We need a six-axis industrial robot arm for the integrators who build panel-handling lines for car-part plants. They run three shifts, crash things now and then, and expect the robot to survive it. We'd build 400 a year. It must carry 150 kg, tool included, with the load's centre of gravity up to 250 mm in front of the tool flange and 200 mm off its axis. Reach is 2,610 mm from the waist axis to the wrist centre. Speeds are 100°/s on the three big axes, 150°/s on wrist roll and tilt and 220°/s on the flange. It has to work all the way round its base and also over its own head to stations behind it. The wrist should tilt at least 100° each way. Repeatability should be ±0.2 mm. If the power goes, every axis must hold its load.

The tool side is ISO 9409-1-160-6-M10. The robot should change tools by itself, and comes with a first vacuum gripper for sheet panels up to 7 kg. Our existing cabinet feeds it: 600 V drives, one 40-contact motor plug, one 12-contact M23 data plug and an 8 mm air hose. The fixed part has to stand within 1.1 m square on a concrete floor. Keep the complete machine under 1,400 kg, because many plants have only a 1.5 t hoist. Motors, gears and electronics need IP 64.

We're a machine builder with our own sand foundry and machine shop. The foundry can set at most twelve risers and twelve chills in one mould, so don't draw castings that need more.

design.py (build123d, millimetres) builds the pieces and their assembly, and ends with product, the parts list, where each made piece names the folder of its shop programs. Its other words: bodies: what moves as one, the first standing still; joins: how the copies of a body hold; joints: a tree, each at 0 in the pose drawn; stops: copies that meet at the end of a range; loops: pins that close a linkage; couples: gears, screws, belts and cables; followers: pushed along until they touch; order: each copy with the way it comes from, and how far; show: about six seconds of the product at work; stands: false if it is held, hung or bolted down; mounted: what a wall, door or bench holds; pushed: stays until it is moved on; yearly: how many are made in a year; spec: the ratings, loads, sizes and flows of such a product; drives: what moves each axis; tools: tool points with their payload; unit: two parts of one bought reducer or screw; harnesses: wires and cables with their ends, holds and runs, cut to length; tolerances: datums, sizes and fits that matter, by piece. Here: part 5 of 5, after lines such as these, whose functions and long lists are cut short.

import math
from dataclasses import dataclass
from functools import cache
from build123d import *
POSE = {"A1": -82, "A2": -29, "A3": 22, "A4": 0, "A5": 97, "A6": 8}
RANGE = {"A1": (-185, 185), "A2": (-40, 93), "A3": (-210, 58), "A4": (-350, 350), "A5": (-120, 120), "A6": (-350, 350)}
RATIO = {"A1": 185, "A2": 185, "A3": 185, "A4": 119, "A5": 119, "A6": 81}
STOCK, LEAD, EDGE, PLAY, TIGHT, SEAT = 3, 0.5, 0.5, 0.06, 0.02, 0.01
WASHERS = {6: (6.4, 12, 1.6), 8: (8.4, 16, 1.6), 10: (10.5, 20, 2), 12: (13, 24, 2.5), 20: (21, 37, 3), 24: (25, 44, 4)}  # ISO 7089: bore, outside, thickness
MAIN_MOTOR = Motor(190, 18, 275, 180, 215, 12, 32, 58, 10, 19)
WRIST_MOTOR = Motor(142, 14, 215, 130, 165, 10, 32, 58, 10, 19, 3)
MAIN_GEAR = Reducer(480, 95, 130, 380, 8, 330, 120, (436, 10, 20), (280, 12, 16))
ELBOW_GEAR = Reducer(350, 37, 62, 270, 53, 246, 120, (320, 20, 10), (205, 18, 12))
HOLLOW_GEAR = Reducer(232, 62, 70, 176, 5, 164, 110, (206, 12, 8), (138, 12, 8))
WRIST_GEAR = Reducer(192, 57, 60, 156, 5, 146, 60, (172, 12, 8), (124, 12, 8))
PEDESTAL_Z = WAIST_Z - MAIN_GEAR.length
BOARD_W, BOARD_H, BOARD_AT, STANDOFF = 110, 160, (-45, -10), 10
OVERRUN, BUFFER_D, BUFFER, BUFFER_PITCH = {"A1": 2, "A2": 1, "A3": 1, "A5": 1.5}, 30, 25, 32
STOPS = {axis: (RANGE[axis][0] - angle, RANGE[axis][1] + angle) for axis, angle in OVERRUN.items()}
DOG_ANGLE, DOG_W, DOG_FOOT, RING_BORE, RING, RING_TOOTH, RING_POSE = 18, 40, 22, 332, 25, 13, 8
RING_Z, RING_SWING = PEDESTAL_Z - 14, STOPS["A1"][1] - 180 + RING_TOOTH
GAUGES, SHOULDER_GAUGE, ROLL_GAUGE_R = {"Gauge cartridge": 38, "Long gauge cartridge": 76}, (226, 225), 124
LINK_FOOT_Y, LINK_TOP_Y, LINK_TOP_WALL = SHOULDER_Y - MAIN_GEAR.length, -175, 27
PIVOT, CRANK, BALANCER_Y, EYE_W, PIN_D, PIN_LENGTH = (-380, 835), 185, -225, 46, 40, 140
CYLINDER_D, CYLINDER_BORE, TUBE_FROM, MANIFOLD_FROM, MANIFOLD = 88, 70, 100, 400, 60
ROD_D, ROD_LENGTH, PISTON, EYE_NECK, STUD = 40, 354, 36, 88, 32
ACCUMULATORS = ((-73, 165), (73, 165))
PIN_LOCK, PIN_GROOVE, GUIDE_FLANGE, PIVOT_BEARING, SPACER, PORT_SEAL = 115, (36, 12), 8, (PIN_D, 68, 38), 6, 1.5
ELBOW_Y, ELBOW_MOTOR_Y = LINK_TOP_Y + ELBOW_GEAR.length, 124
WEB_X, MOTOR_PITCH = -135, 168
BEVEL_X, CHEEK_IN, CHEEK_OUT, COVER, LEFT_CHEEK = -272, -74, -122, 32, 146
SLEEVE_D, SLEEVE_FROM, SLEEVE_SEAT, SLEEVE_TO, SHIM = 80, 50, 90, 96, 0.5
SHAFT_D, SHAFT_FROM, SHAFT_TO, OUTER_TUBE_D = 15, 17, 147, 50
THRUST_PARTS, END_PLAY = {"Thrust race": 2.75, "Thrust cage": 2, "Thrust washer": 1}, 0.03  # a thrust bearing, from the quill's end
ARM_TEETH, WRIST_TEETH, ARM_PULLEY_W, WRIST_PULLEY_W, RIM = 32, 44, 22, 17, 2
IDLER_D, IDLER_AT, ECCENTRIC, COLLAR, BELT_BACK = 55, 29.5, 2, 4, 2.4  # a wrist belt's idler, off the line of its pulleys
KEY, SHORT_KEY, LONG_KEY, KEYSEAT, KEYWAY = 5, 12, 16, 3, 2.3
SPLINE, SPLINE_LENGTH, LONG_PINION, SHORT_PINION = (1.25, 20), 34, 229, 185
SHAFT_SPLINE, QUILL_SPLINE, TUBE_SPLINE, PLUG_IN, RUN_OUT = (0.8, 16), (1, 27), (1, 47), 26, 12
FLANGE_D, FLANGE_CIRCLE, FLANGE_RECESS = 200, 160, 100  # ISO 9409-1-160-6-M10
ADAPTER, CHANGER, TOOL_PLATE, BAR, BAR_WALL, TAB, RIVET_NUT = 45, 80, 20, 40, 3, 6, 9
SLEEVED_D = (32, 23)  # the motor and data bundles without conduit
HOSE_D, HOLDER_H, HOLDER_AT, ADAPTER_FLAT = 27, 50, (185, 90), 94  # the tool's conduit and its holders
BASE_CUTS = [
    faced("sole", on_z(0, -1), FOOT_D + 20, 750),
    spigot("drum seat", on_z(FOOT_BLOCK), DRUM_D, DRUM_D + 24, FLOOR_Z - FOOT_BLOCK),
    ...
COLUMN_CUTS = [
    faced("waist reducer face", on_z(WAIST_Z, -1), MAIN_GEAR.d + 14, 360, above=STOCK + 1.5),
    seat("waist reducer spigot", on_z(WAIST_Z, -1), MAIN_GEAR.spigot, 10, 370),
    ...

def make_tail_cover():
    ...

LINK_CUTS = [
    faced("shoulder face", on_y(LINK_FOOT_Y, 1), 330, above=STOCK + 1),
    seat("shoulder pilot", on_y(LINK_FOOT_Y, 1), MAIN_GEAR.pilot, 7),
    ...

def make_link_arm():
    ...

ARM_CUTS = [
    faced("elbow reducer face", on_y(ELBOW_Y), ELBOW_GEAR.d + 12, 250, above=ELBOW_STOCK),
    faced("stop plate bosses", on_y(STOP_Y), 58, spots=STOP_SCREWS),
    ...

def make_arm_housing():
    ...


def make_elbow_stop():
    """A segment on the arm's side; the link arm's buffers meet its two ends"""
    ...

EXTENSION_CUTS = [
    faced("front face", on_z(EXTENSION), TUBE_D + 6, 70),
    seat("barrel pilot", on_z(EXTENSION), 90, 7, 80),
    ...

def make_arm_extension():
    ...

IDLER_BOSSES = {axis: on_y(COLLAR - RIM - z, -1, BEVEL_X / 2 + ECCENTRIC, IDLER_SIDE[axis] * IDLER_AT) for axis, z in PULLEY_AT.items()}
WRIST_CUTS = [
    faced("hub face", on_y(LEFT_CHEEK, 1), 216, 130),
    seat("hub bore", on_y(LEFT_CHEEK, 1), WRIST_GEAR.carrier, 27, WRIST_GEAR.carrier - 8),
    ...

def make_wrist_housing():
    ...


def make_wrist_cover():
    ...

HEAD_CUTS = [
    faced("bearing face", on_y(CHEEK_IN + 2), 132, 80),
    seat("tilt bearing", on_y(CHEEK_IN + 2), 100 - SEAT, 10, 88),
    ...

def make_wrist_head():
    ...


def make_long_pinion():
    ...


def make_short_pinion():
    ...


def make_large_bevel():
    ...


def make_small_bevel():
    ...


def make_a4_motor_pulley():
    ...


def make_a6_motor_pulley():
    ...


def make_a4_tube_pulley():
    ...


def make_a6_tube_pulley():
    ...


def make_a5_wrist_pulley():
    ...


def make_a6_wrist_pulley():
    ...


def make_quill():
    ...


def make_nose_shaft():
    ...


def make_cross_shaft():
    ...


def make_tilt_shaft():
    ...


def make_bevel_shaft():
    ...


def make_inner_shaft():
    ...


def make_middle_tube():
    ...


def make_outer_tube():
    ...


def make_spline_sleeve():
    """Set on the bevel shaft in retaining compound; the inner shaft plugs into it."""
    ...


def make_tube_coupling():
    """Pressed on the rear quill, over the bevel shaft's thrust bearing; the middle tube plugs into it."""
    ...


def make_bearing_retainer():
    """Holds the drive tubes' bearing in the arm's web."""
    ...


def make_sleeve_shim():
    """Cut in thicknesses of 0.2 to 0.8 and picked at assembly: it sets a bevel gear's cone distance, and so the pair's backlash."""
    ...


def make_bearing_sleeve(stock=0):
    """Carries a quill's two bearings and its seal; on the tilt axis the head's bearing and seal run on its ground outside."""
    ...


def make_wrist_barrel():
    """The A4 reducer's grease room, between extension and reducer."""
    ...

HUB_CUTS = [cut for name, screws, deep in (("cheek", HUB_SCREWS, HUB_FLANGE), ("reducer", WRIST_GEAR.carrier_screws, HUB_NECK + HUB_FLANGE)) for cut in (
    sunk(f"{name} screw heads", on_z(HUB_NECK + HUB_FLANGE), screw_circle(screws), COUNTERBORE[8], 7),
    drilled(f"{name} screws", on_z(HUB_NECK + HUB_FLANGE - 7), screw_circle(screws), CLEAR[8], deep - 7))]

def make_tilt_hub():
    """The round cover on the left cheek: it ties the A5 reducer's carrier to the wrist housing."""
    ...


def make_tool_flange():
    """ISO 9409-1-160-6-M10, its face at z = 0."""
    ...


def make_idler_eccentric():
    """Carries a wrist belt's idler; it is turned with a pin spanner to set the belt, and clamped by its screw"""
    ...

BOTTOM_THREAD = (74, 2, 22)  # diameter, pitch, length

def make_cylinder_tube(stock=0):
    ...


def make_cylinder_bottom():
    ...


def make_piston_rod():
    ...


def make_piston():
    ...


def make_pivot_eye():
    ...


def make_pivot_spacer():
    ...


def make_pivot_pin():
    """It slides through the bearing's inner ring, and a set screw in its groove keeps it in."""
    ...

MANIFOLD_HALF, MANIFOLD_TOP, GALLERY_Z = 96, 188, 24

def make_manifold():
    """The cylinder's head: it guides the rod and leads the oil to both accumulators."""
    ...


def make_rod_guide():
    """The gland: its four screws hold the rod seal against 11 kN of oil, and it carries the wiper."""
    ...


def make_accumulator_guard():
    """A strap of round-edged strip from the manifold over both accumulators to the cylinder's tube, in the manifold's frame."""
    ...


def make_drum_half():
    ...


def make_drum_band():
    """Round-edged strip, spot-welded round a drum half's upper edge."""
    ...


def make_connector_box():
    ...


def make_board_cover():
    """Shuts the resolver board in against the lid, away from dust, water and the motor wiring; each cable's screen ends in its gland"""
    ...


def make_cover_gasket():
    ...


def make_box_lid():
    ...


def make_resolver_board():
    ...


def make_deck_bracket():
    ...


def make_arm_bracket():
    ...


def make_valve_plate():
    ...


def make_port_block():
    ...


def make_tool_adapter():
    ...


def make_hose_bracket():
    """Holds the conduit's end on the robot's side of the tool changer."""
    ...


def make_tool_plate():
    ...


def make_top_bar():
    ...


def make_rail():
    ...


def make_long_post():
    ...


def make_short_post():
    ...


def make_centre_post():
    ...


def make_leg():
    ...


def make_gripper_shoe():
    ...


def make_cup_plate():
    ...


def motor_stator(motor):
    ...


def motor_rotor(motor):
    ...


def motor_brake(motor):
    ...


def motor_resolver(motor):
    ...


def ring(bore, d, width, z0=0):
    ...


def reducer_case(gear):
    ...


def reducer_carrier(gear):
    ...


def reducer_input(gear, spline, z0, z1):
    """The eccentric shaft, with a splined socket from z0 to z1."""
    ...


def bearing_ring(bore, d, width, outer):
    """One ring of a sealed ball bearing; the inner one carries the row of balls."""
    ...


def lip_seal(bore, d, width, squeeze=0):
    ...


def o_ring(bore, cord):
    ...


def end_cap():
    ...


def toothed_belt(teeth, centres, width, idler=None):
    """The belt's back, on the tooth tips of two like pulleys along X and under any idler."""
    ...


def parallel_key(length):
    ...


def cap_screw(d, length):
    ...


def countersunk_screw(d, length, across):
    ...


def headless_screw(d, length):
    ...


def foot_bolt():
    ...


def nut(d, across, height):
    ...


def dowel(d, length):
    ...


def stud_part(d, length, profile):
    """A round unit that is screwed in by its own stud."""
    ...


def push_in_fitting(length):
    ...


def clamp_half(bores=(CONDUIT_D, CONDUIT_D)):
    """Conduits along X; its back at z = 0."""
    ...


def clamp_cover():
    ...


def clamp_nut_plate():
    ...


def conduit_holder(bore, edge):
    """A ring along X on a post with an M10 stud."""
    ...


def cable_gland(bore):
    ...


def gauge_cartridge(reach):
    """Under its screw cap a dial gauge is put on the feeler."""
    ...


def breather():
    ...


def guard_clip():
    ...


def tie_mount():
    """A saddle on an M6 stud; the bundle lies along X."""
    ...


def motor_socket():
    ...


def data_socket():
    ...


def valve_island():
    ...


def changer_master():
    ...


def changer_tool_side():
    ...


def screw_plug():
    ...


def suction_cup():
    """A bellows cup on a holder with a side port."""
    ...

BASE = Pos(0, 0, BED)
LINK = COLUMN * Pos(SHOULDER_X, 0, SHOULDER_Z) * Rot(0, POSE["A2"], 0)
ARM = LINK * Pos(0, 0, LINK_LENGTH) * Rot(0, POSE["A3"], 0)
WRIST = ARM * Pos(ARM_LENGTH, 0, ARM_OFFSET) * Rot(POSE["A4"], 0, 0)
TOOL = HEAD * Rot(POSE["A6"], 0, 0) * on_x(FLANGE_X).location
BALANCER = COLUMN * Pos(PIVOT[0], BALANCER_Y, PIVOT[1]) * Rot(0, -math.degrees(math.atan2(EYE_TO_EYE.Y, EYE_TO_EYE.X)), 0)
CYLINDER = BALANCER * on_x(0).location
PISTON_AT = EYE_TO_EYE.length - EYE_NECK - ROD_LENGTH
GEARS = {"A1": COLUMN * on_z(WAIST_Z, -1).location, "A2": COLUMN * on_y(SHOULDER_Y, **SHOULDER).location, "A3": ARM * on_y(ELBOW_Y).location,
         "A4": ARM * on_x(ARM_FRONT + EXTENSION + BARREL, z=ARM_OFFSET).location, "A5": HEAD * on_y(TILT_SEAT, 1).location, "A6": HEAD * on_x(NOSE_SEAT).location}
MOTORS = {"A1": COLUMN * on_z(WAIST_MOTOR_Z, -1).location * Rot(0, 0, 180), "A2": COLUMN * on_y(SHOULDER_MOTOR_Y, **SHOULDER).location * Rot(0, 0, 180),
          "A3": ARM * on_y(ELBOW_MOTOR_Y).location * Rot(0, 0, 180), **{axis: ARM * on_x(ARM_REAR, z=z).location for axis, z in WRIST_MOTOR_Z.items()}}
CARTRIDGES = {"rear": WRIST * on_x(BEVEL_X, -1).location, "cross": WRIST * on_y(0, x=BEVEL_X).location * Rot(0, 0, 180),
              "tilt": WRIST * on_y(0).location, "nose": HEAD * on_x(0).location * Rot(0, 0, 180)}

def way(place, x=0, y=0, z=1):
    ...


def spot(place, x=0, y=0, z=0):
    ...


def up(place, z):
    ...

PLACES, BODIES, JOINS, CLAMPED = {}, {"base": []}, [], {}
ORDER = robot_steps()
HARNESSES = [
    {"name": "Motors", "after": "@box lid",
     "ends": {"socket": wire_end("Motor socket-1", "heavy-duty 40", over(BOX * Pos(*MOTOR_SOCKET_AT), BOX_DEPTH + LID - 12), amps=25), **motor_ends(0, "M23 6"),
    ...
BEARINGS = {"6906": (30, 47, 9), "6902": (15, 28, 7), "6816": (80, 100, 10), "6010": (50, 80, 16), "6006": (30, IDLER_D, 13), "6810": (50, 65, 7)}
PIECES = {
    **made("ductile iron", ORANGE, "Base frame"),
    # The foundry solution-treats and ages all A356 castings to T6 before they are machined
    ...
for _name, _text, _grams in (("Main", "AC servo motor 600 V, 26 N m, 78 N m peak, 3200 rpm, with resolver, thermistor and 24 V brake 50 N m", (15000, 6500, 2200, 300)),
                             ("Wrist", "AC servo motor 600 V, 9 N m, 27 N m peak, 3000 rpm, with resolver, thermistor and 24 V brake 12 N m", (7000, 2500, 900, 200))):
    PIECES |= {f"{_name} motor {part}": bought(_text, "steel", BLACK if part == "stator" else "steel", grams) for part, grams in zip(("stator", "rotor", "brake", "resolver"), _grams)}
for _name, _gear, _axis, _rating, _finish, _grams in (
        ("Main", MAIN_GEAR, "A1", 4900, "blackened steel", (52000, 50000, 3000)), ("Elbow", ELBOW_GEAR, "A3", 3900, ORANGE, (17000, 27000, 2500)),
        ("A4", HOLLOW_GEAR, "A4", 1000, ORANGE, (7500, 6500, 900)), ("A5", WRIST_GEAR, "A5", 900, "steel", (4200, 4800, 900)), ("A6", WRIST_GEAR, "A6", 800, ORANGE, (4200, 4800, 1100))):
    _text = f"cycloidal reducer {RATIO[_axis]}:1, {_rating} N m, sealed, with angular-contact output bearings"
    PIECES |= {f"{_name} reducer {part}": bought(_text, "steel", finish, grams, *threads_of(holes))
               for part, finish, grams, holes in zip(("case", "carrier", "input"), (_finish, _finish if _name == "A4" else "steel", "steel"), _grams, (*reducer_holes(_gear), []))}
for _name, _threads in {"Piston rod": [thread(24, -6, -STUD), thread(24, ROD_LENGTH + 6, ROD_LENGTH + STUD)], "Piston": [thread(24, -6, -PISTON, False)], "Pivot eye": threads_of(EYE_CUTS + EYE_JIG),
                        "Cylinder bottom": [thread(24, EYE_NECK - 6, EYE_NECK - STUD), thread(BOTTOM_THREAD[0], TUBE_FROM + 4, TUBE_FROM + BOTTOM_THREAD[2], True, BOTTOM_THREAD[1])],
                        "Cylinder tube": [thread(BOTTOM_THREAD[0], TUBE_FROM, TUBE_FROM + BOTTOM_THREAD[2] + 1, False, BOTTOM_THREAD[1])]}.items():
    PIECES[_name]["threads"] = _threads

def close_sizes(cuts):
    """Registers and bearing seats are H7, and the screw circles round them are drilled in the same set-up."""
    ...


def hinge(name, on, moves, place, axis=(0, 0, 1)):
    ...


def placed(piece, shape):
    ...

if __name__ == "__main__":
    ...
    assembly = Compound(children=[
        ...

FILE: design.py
        *placed("Tail cover", make_tail_cover()),  # Tail cover
        *placed("Short pinion", make_short_pinion()),  # Short pinion
        *placed("Link arm", make_link_arm()),  # Link arm
        *placed("Long pinion", make_long_pinion()),  # Long pinion
        *placed("Arm housing", make_arm_housing()),  # Arm housing
        *placed("Elbow stop", make_elbow_stop()),  # Elbow stop
        *placed("Wrist housing", make_wrist_housing()),  # Wrist housing
        *placed("Wrist head", make_wrist_head()),  # Wrist head
        *placed("Quill", make_quill()),  # Quill
        *placed("Nose shaft", make_nose_shaft()),  # Nose shaft
        *placed("Bearing sleeve", make_bearing_sleeve()),  # Bearing sleeve
        *placed("Sleeve shim", make_sleeve_shim()),  # Sleeve shim
        *placed("Large bevel", make_large_bevel()),  # Large bevel
        *placed("Tool flange", make_tool_flange()),  # Tool flange
        *placed("Tilt hub", make_tilt_hub()),  # Tilt hub
        *placed("Inner shaft", make_inner_shaft()),  # Inner shaft
        *placed("Bevel shaft", make_bevel_shaft()),  # Bevel shaft
        *placed("Spline sleeve", make_spline_sleeve()),  # Spline sleeve
        *placed("Small bevel", make_small_bevel()),  # Small bevel
        *placed("Cross shaft", make_cross_shaft()),  # Cross shaft
        *placed("Tilt shaft", make_tilt_shaft()),  # Tilt shaft
        *placed("A6 wrist pulley", make_a6_wrist_pulley()),  # A6 wrist pulley
        *placed("Idler eccentric", make_idler_eccentric()),  # Idler eccentric
        *placed("A5 wrist pulley", make_a5_wrist_pulley()),  # A5 wrist pulley
        *placed("Wrist cover", make_wrist_cover()),  # Wrist cover
        *placed("Tube coupling", make_tube_coupling()),  # Tube coupling
        *placed("Middle tube", make_middle_tube()),  # Middle tube
        *placed("Outer tube", make_outer_tube()),  # Outer tube
        *placed("Wrist barrel", make_wrist_barrel()),  # Wrist barrel
        *placed("Arm extension", make_arm_extension()),  # Arm extension
        *placed("A4 tube pulley", make_a4_tube_pulley()),  # A4 tube pulley
        *placed("A6 tube pulley", make_a6_tube_pulley()),  # A6 tube pulley
        *placed("A4 motor pulley", make_a4_motor_pulley()),  # A4 motor pulley
        *placed("A6 motor pulley", make_a6_motor_pulley()),  # A6 motor pulley
        *placed("Pivot eye", make_pivot_eye()),  # Pivot eye
        *placed("Manifold", make_manifold()),  # Manifold
        *placed("Cylinder tube", make_cylinder_tube()),  # Cylinder tube
        *placed("Rod guide", make_rod_guide()),  # Rod guide
        *placed("Piston rod", make_piston_rod()),  # Piston rod
        *placed("Piston", make_piston()),  # Piston
        *placed("Cylinder bottom", make_cylinder_bottom()),  # Cylinder bottom
        *placed("Pivot pin", make_pivot_pin()),  # Pivot pin
        *placed("Deck bracket", make_deck_bracket()),  # Deck bracket
        *placed("Arm bracket", make_arm_bracket()),  # Arm bracket
        *placed("Port block", make_port_block()),  # Port block
        *placed("Valve plate", make_valve_plate()),  # Valve plate
        *placed("Connector box", make_connector_box()),  # Connector box
        *placed("Box lid", make_box_lid()),  # Box lid
        *placed("Board cover", make_board_cover()),  # Board cover
        *placed("Cover gasket", make_cover_gasket()),  # Cover gasket
        *placed("Cable gland", cable_gland(7)),  # Cable gland
        *placed("Resolver board", make_resolver_board()),  # Resolver board
        *placed("Drum half", make_drum_half()),  # Drum half
        *placed("Drum band", make_drum_band()),  # Drum band
        *placed("Tool adapter", make_tool_adapter()),  # Tool adapter
        *placed("Hose bracket", make_hose_bracket()),  # Hose bracket
        *placed("Conduit clamp", conduit_holder(HOSE_D, 1)),  # Conduit clamp
        *placed("Conduit guide", conduit_holder(HOSE_D + 17, 6)),  # Conduit guide
        *placed("Tool plate", make_tool_plate()),  # Tool plate
        *placed("Top bar", make_top_bar()),  # Top bar
        *placed("Long post", make_long_post()),  # Long post
        *placed("Short post", make_short_post()),  # Short post
        *placed("Centre post", make_centre_post()),  # Centre post
        *placed("Rail", make_rail()),  # Rail
        *placed("Leg", make_leg()),  # Leg
        *placed("Gripper shoe", make_gripper_shoe()),  # Gripper shoe
        *placed("Cup plate", make_cup_plate()),  # Cup plate
        *placed("Anchor stud", dowel(16, 85)),  # Anchor stud
        *placed("Anchor washer", ring(17, 40, 6)),  # Anchor washer
        *placed("Nut M16", nut(16, 24, 14.8)),  # Nut M16
        *placed("Dowel 20x50", dowel(20, 50)),  # Dowel 20x50
        *placed("Washer M24", ring(*WASHERS[24])),  # Washer M24
        *placed("Foot bolt", foot_bolt()),  # Foot bolt
        *placed("Floor clamp half", clamp_half(SLEEVED_D)),  # Floor clamp half
        *placed("Clamp cover", clamp_cover()),  # Clamp cover
        *placed("Clamp nut plate", clamp_nut_plate()),  # Clamp nut plate
        *placed("Washer M8", ring(*WASHERS[8])),  # Washer M8
        *placed("Washer M6", ring(*WASHERS[6])),  # Washer M6
        *placed("Washer M10", ring(*WASHERS[10])),  # Washer M10
        *placed("Washer M12", ring(*WASHERS[12])),  # Washer M12
        *placed("Washer M20", ring(*WASHERS[20])),  # Washer M20
        *placed("Main reducer case", reducer_case(MAIN_GEAR)),  # Main reducer case
        *placed("Main reducer carrier", reducer_carrier(MAIN_GEAR)),  # Main reducer carrier
        *placed("Main reducer input", reducer_input(MAIN_GEAR, SPLINE, 24, 72)),  # Main reducer input
        *placed("Seal 28x47", lip_seal(28, 47, 7)),  # Seal 28x47
        *placed("Clamp half", clamp_half()),  # Clamp half
        *placed("Main motor stator", motor_stator(MAIN_MOTOR)),  # Main motor stator
        *placed("Main motor rotor", motor_rotor(MAIN_MOTOR)),  # Main motor rotor
        *placed("Main motor brake", motor_brake(MAIN_MOTOR)),  # Main motor brake
        *placed("Main motor resolver", motor_resolver(MAIN_MOTOR)),  # Main motor resolver
        *placed("Set screw M8x8 with thread lock", headless_screw(8, 8)),  # Set screw M8x8 with thread lock
        *placed("Oil plug", headless_screw(16, 10)),  # Oil plug
        *placed("Bearing 6906 outer ring", bearing_ring(*BEARINGS["6906"], True)),  # Bearing 6906 outer ring
        *placed("Bearing 6906 inner ring", bearing_ring(*BEARINGS["6906"], False)),  # Bearing 6906 inner ring
        *placed("Seal 35x47", lip_seal(35, 47, 7)),  # Seal 35x47
        *placed("Key 5x12", parallel_key(SHORT_KEY)),  # Key 5x12
        *placed("Key 5x16", parallel_key(LONG_KEY)),  # Key 5x16
        *placed("O-ring 76x2.5", o_ring(76, 2.5)),  # O-ring 76x2.5
        *placed("A6 reducer case", reducer_case(WRIST_GEAR)),  # A6 reducer case
        *placed("A6 reducer carrier", reducer_carrier(WRIST_GEAR)),  # A6 reducer carrier
        *placed("A6 reducer input", reducer_input(WRIST_GEAR, QUILL_SPLINE, 0, PLUG_IN + 2)),  # A6 reducer input
        *placed("A5 reducer case", reducer_case(WRIST_GEAR)),  # A5 reducer case
        *placed("A5 reducer carrier", reducer_carrier(WRIST_GEAR)),  # A5 reducer carrier
        *placed("A5 reducer input", reducer_input(WRIST_GEAR, SHAFT_SPLINE, 0, PLUG_IN + 0.3)),  # A5 reducer input
        *placed("Bearing 6816 outer ring", bearing_ring(*BEARINGS["6816"], True)),  # Bearing 6816 outer ring
        *placed("Bearing 6816 inner ring", bearing_ring(*BEARINGS["6816"], False)),  # Bearing 6816 inner ring
        *placed("Thrust race", ring(15.1, 28, THRUST_PARTS["Thrust race"])),  # Thrust race
        *placed("Thrust cage", ring(15.1, 28, THRUST_PARTS["Thrust cage"])),  # Thrust cage
        *placed("Thrust washer", ring(15.1, 28, THRUST_PARTS["Thrust washer"])),  # Thrust washer
        *placed("Clamp collar", ring(SHAFT_D + SEAT, 28, 11)),  # Clamp collar
        *placed("Needle bearing 15", ring(15.08, 21, 12)),  # Needle bearing 15
        *placed("Seal 15x21", lip_seal(15, 21, 3)),  # Seal 15x21
        *placed("Wrist belt", toothed_belt(WRIST_TEETH, -BEVEL_X, 12, IDLER_AT)),  # Wrist belt
        *placed("Bearing 6006 outer ring", bearing_ring(*BEARINGS["6006"], True)),  # Bearing 6006 outer ring
        *placed("Bearing 6006 inner ring", bearing_ring(*BEARINGS["6006"], False)),  # Bearing 6006 inner ring
        *placed("Bearing 6902 outer ring", bearing_ring(*BEARINGS["6902"], True)),  # Bearing 6902 outer ring
        *placed("Bearing 6902 inner ring", bearing_ring(*BEARINGS["6902"], False)),  # Bearing 6902 inner ring
        *placed("Dowel 6x16", dowel(6, 16)),  # Dowel 6x16
        *placed("Dowel 6x12", dowel(6, 12)),  # Dowel 6x12
        *placed("End cap", end_cap()),  # End cap
        *placed("Steady bush", ring(15.1, 20 - PLAY, 16)),  # Steady bush
        *placed("A4 reducer case", reducer_case(HOLLOW_GEAR)),  # A4 reducer case
        *placed("A4 reducer carrier", reducer_carrier(HOLLOW_GEAR)),  # A4 reducer carrier
        *placed("A4 reducer input", reducer_input(HOLLOW_GEAR, TUBE_SPLINE, -41, -13)),  # A4 reducer input
        *placed("Needle bearing 30", ring(30.08, 37, 12)),  # Needle bearing 30
        *placed("Seal 50x68", lip_seal(50, 68, 8)),  # Seal 50x68
        *placed("Seal 80x95", lip_seal(SLEEVE_D, 95, 8)),  # Seal 80x95
        *placed("Bearing 6010 outer ring", bearing_ring(*BEARINGS["6010"], True)),  # Bearing 6010 outer ring
        *placed("Bearing 6010 inner ring", bearing_ring(*BEARINGS["6010"], False)),  # Bearing 6010 inner ring
        *placed("Bearing retainer", make_bearing_retainer()),  # Bearing retainer
        *placed("Bearing 6810 outer ring", bearing_ring(*BEARINGS["6810"], True)),  # Bearing 6810 outer ring
        *placed("Bearing 6810 inner ring", bearing_ring(*BEARINGS["6810"], False)),  # Bearing 6810 inner ring
        *placed("Wrist motor stator", motor_stator(WRIST_MOTOR)),  # Wrist motor stator
        *placed("Wrist motor rotor", motor_rotor(WRIST_MOTOR)),  # Wrist motor rotor
        *placed("Wrist motor brake", motor_brake(WRIST_MOTOR)),  # Wrist motor brake
        *placed("Wrist motor resolver", motor_resolver(WRIST_MOTOR)),  # Wrist motor resolver
        *placed("Arm belt", toothed_belt(ARM_TEETH, MOTOR_PITCH, 20)),  # Arm belt
        *placed("Elbow reducer case", reducer_case(ELBOW_GEAR)),  # Elbow reducer case
        *placed("Elbow reducer carrier", reducer_carrier(ELBOW_GEAR)),  # Elbow reducer carrier
        *placed("Elbow reducer input", reducer_input(ELBOW_GEAR, SPLINE, -44, -5)),  # Elbow reducer input
        *placed("Buffer", stud_part(8, 12, [(BUFFER_D, 0), (BUFFER_D, BUFFER, 3)])),  # Buffer
        *placed("Gauge cartridge", gauge_cartridge(GAUGES["Gauge cartridge"])),  # Gauge cartridge
        *placed("Long gauge cartridge", gauge_cartridge(GAUGES["Long gauge cartridge"])),  # Long gauge cartridge
        *placed("Bearing 5008 outer ring", bearing_ring(*PIVOT_BEARING, True)),  # Bearing 5008 outer ring
        *placed("Bearing 5008 inner ring", bearing_ring(*PIVOT_BEARING, False)),  # Bearing 5008 inner ring
        *placed("Pivot spacer", make_pivot_spacer()),  # Pivot spacer
        *placed("Grease nipple", stud_part(6, 5, [(8, 0), (8, 3), (4.5, 4), (4.5, 6), (6.5, 7.5), (4, 10)])),  # Grease nipple
        *placed("Breather", breather()),  # Breather
        *placed("Rod wiper", lip_seal(ROD_D, 48, 4, 0.6)),  # Rod wiper
        *placed("Bonded seal M16", ring(16.7, 24, PORT_SEAL)),  # Bonded seal M16
        *placed("Bonded seal M22", ring(22.7, 30, PORT_SEAL)),  # Bonded seal M22
        *placed("Accumulator guard", make_accumulator_guard()),  # Accumulator guard
        *placed("Guard clip", guard_clip()),  # Guard clip
        *placed("Rod seal", lip_seal(40, 50, 8, 1.6)),  # Rod seal
        *placed("O-ring 20x2.5", o_ring(20, 2.5)),  # O-ring 20x2.5
        *placed("Piston seal", ring(60, 71.6, 6.4)),  # Piston seal
        *placed("Accumulator", stud_part(22, 14, [(36, 0), (36, 18), (140, 18, 50), (140, 228, 52), (30, 228), (30, 240, 3)])),  # Accumulator
        *placed("Screw plug", screw_plug()),  # Screw plug
        *placed("Fill valve", stud_part(16, 9, [(22, 0), (22, 10), (14, 10), (14, 30, 2)])),  # Fill valve
        *placed("Pressure gauge", stud_part(16, 9, [(20, 0), (20, 16), (68, 16, 4), (68, 46, 3)])),  # Pressure gauge
        *placed("Set screw M10x25 with thread lock", headless_screw(10, 25)),  # Set screw M10x25 with thread lock
        *placed("Lock nut", nut(8, 13, 4)),  # Lock nut
        *placed("Push-in fitting", push_in_fitting(10)),  # Push-in fitting
        *placed("Valve island", valve_island()),  # Valve island
        *placed("Tie mount", tie_mount()),  # Tie mount
        *placed("Standoff", ring(3, 4.2, STANDOFF)),  # Standoff
        *placed("Motor socket", motor_socket()),  # Motor socket
        *placed("Data socket", data_socket()),  # Data socket
        *placed("Air bulkhead", push_in_fitting(22)),  # Air bulkhead
        *placed("Bulkhead nut", nut(16, 24, 8)),  # Bulkhead nut
        *placed("Dowel 10x20", dowel(10, 20)),  # Dowel 10x20
        *placed("Tool changer master", changer_master()),  # Tool changer master
        *placed("Tool changer tool side", changer_tool_side()),  # Tool changer tool side
        *placed("Rivet nut", ring(6, RIVET_NUT, 12, -12)),  # Rivet nut
        *placed("Suction cup", suction_cup()),  # Suction cup
        *placed("Screw M8x70 with thread lock", cap_screw(8, 70)),  # Screw M8x70 with thread lock
        *placed("Screw M16x130", cap_screw(16, 130)),  # Screw M16x130
        *placed("Screw M16x140", cap_screw(16, 140)),  # Screw M16x140
        *placed("Screw M20x110", cap_screw(20, 110)),  # Screw M20x110
        *placed("Screw M8x16", cap_screw(8, 16)),  # Screw M8x16
        *placed("Screw M6x10", cap_screw(6, 10)),  # Screw M6x10
        *placed("Screw M16x60 countersunk", countersunk_screw(16, 60, 10)),  # Screw M16x60 countersunk
        *placed("Screw M20x50 countersunk", countersunk_screw(20, 50, 12)),  # Screw M20x50 countersunk
        *placed("Screw M12x40", cap_screw(12, 40)),  # Screw M12x40
        *placed("Screw M8x80 countersunk", countersunk_screw(8, 80, 5)),  # Screw M8x80 countersunk
        *placed("Screw M20x60", cap_screw(20, 60)),  # Screw M20x60
        *placed("Screw M5x16 countersunk", countersunk_screw(5, 16, 3)),  # Screw M5x16 countersunk
        *placed("Screw M8x60", cap_screw(8, 60)),  # Screw M8x60
        *placed("Screw M8x25", cap_screw(8, 25)),  # Screw M8x25
        *placed("Screw M8x50", cap_screw(8, 50)),  # Screw M8x50
        *placed("Screw M8x20 with thread lock", cap_screw(8, 20)),  # Screw M8x20 with thread lock
        *placed("Screw M8x30 with thread lock", cap_screw(8, 30)),  # Screw M8x30 with thread lock
        *placed("Screw M6x25", cap_screw(6, 25)),  # Screw M6x25
        *placed("Screw M8x80", cap_screw(8, 80)),  # Screw M8x80
        *placed("Screw M10x40", cap_screw(10, 40)),  # Screw M10x40
        *placed("Screw M10x35", cap_screw(10, 35)),  # Screw M10x35
        *placed("Screw M10x55", cap_screw(10, 55)),  # Screw M10x55
        *placed("Screw M12x50", cap_screw(12, 50)),  # Screw M12x50
        *placed("Screw M12x45", cap_screw(12, 45)),  # Screw M12x45
        *placed("Screw M6x16 with thread lock", cap_screw(6, 16)),  # Screw M6x16 with thread lock
        *placed("Screw M12x25 with thread lock", cap_screw(12, 25)),  # Screw M12x25 with thread lock
        *placed("Screw M4x10", cap_screw(4, 10)),  # Screw M4x10
        *placed("Screw M3x6", cap_screw(3, 6)),  # Screw M3x6
        *placed("Screw M6x12", cap_screw(6, 12)),  # Screw M6x12
    ])

product = {
    "name": "Six-axis industrial robot arm, 150 kg",
    "yearly": 400,
    "pieces": PIECES,
    "bodies": BODIES,
    "joins": JOINS,

    "joints": [
        # The ranges are the controller's; buffers lie beyond those of A1, A2, A3 and A5.
        hinge("A1", "base", "column", up(BASE, PEDESTAL_Z)),
        hinge("A2", "column", "link arm", LINK * Pos(0, LINK_FOOT_Y, 0), (0, 1, 0)),
        hinge("A3", "link arm", "arm", ARM * Pos(0, ELBOW_Y, 0), (0, 1, 0)),
        hinge("A4", "arm", "wrist", GEARS["A4"]),
        hinge("A5", "wrist", "head", WRIST, (0, 1, 0)),
        hinge("A6", "head", "flange", GEARS["A6"]),
        {**hinge("drag ring", "base", "drag ring", up(BASE, RING_Z + 7)), "range": [side * RING_SWING - RING_POSE for side in (-1, 1)]},
        *[hinge(f"{axis} input", on, f"{axis} input", GEARS[axis]) for axis, on in zip(RANGE, ("column", "column", "arm", "arm", "wrist", "head"))],
        *[hinge(f"{axis} rotor", "arm", f"{axis} rotor", MOTORS[axis]) for axis in ("A4", "A6")],
        *[hinge(f"{axis} idler", "wrist", f"{axis} idler", WRIST * boss.location * Pos(-ECCENTRIC, 0, COLLAR)) for axis, boss in IDLER_BOSSES.items()],
        *[hinge(body, on, body, up(CARTRIDGES[name], SLEEVE_FROM)) for body, on, name in (
            ("A5 cross shaft", "wrist", "cross"), ("A5 rotor", "wrist", "rear"), ("A6 tilt quill", "head", "tilt"), ("A6 cross quill", "wrist", "cross"), ("A6 tube", "wrist", "rear"))],
        {**hinge("cylinder", "column", "cylinder", BALANCER, (0, 1, 0)), "range": [-24, 4]},  # the link arm swings it; it has no stop
        {"name": "piston rod", "type": "slide", "on": "cylinder", "moves": "piston rod", "at": spot(CYLINDER, z=PISTON_AT), "axis": way(CYLINDER),
         "range": [round(TUBE_FROM + BOTTOM_THREAD[2] + PISTON - PISTON_AT, 2), round(MANIFOLD_FROM + 5 - PISTON_AT, 2)]},
    ],
    "stops": [*[{"joint": "drag ring", "at": side * RING_SWING - RING_POSE, "between": ["Drag ring-1", f"Buffer-{k}"]} for k, side in enumerate((-1, 1), 1)],
              *[{"joint": axis, "at": angle - POSE[axis], "between": [f"Buffer-{k}", lug]}
                for axis, lug, buffers in (("A2", "Column-1", (3, 5)), ("A3", "Elbow stop-1", (7, 9)), ("A5", "Wrist head-1", (11, 12))) for angle, k in zip(STOPS[axis], buffers)]],
    "followers": [{"joint": "drag ring", "between": ["Drag ring-1", "Waist dog-1"], "pushed": True}],
    "loops": [{"between": ["piston rod", "link arm"], "at": spot(LINK, -CRANK, BALANCER_Y, 0), "axis": way(LINK, 0, 1, 0)}],
    "couples": [
        *[{"follows": f"{axis} input", "drive": axis, "ratio": sign * RATIO[axis], "between": [f"{name} reducer input-{k}", f"{name} reducer {output}-{k}"], "unit": True}
          for axis, sign, name, k, output in (("A1", 1, "Main", 1, "carrier"), ("A2", -1, "Main", 2, "carrier"), ("A3", 1, "Elbow", 1, "carrier"),
                                              ("A4", -1, "A4", 1, "carrier"), ("A5", 1, "A5", 1, "case"), ("A6", -1, "A6", 1, "carrier"))],
        {"follows": "A4 rotor", "drive": "A4 input", "between": ["A4 motor pulley-1", "A4 tube pulley-1"], "belt": "Arm belt-1"},
        {"follows": "A5 cross shaft", "drive": "A5 input", "between": ["A5 wrist pulley-1", "A5 wrist pulley-2"], "belt": "Wrist belt-2"},
        {"follows": "A5 rotor", "drive": "A5 cross shaft", "ratio": -1, "between": ["Small bevel-1", "Small bevel-2"]},
        {"follows": "A6 tilt quill", "drive": "A6 input", "ratio": -1, "between": ["Large bevel-4", "Large bevel-1"]},
        {"follows": "A6 cross quill", "drive": "A6 tilt quill", "between": ["A6 wrist pulley-1", "A6 wrist pulley-2"], "belt": "Wrist belt-1"},
        {"follows": "A6 tube", "drive": "A6 cross quill", "ratio": -1, "between": ["Large bevel-2", "Large bevel-3"]},
        {"follows": "A6 rotor", "drive": "A6 tube", "between": ["A6 motor pulley-1", "A6 tube pulley-1"], "belt": "Arm belt-2"},
        *[{"follows": f"{axis} idler", "drive": drive, "between": [f"Bearing 6006 outer ring-{k}", f"{axis} wrist pulley-1"], "belt": f"Wrist belt-{k}", "crossed": True}
          for k, (axis, drive) in enumerate((("A6", "A6 cross quill"), ("A5", "A5 cross shaft")), 1)],
    ],
    # The A6 motor turns with A4 as well as with A5
    "drives": [{"joint": axis, "by": [f"{name} motor stator-{k}", f"{name} motor rotor-{k}"], "rated": rated, "peak": peak, "speed": speed, "brake": True, **coupled}
               for axis, name, k, rated, peak, speed, coupled in (
                   ("A1", "Main", 1, 4000, 12000, 100, {}), ("A2", "Main", 2, 4000, 12000, 100, {}), ("A3", "Main", 3, 3900, 9700, 100, {}),
                   ("A4", "Wrist", 1, 880, 2500, 150, {}), ("A5", "Wrist", 3, 860, 2250, 150, {"with": "A4"}), ("A6", "Wrist", 2, 560, 1700, 220, {"with": "A5"}))],
    "tools": [{"on": "Tool flange-1", "at": spot(TOOL), "payload_kg": 150}],
    "harnesses": HARNESSES,
    "tolerances": {**{name: close_sizes(cuts) for name, cuts in (
        ("Base frame", BASE_CUTS), ("Column", COLUMN_CUTS), ("Link arm", LINK_CUTS), ("Arm housing", ARM_CUTS), ("Arm extension", EXTENSION_CUTS),
        ("Wrist housing", WRIST_CUTS), ("Wrist head", HEAD_CUTS))}, "together": [["Wrist housing", "Wrist cover"]]},
    "order": ORDER,
    "show": [
        {"move": {"A1": 40, "A2": 50, "A3": -22, "A5": -28, "A6": 40}, "seconds": 1.5},
        {"move": {"A2": 25, "A3": -30, "A5": 5}, "seconds": 0.8},
        {"move": {"A1": -55, "A2": 68, "A3": -52, "A4": 45, "A5": -45, "A6": -60}, "seconds": 2},
        {"move": {axis: 0 for axis in RANGE}, "seconds": 1.7},
    ],
    "stands": False,
    # The anchor studs end at the floor, in which they are bonded
    "mounted": [name for name in BODIES["base"] if name.startswith(("Bedplate", "Anchor stud"))],
    # IP 64 is that of motors, gear rooms, plugs and the board's cover; the cable drum holds only jacketed cables, and is drained.
    "spec": {"grams": 1240000, "volts": 600, "ip": 64, "mates": [["Tool flange-1", f"PCD {FLANGE_CIRCLE}"]],
             "flows": [{"of": "oil", "bar": 160, "in": spot(CYLINDER, 0, 27, MANIFOLD_FROM - 10), "out": spot(CYLINDER, *ACCUMULATORS[0], MANIFOLD_FROM + GALLERY_Z)}]},
}
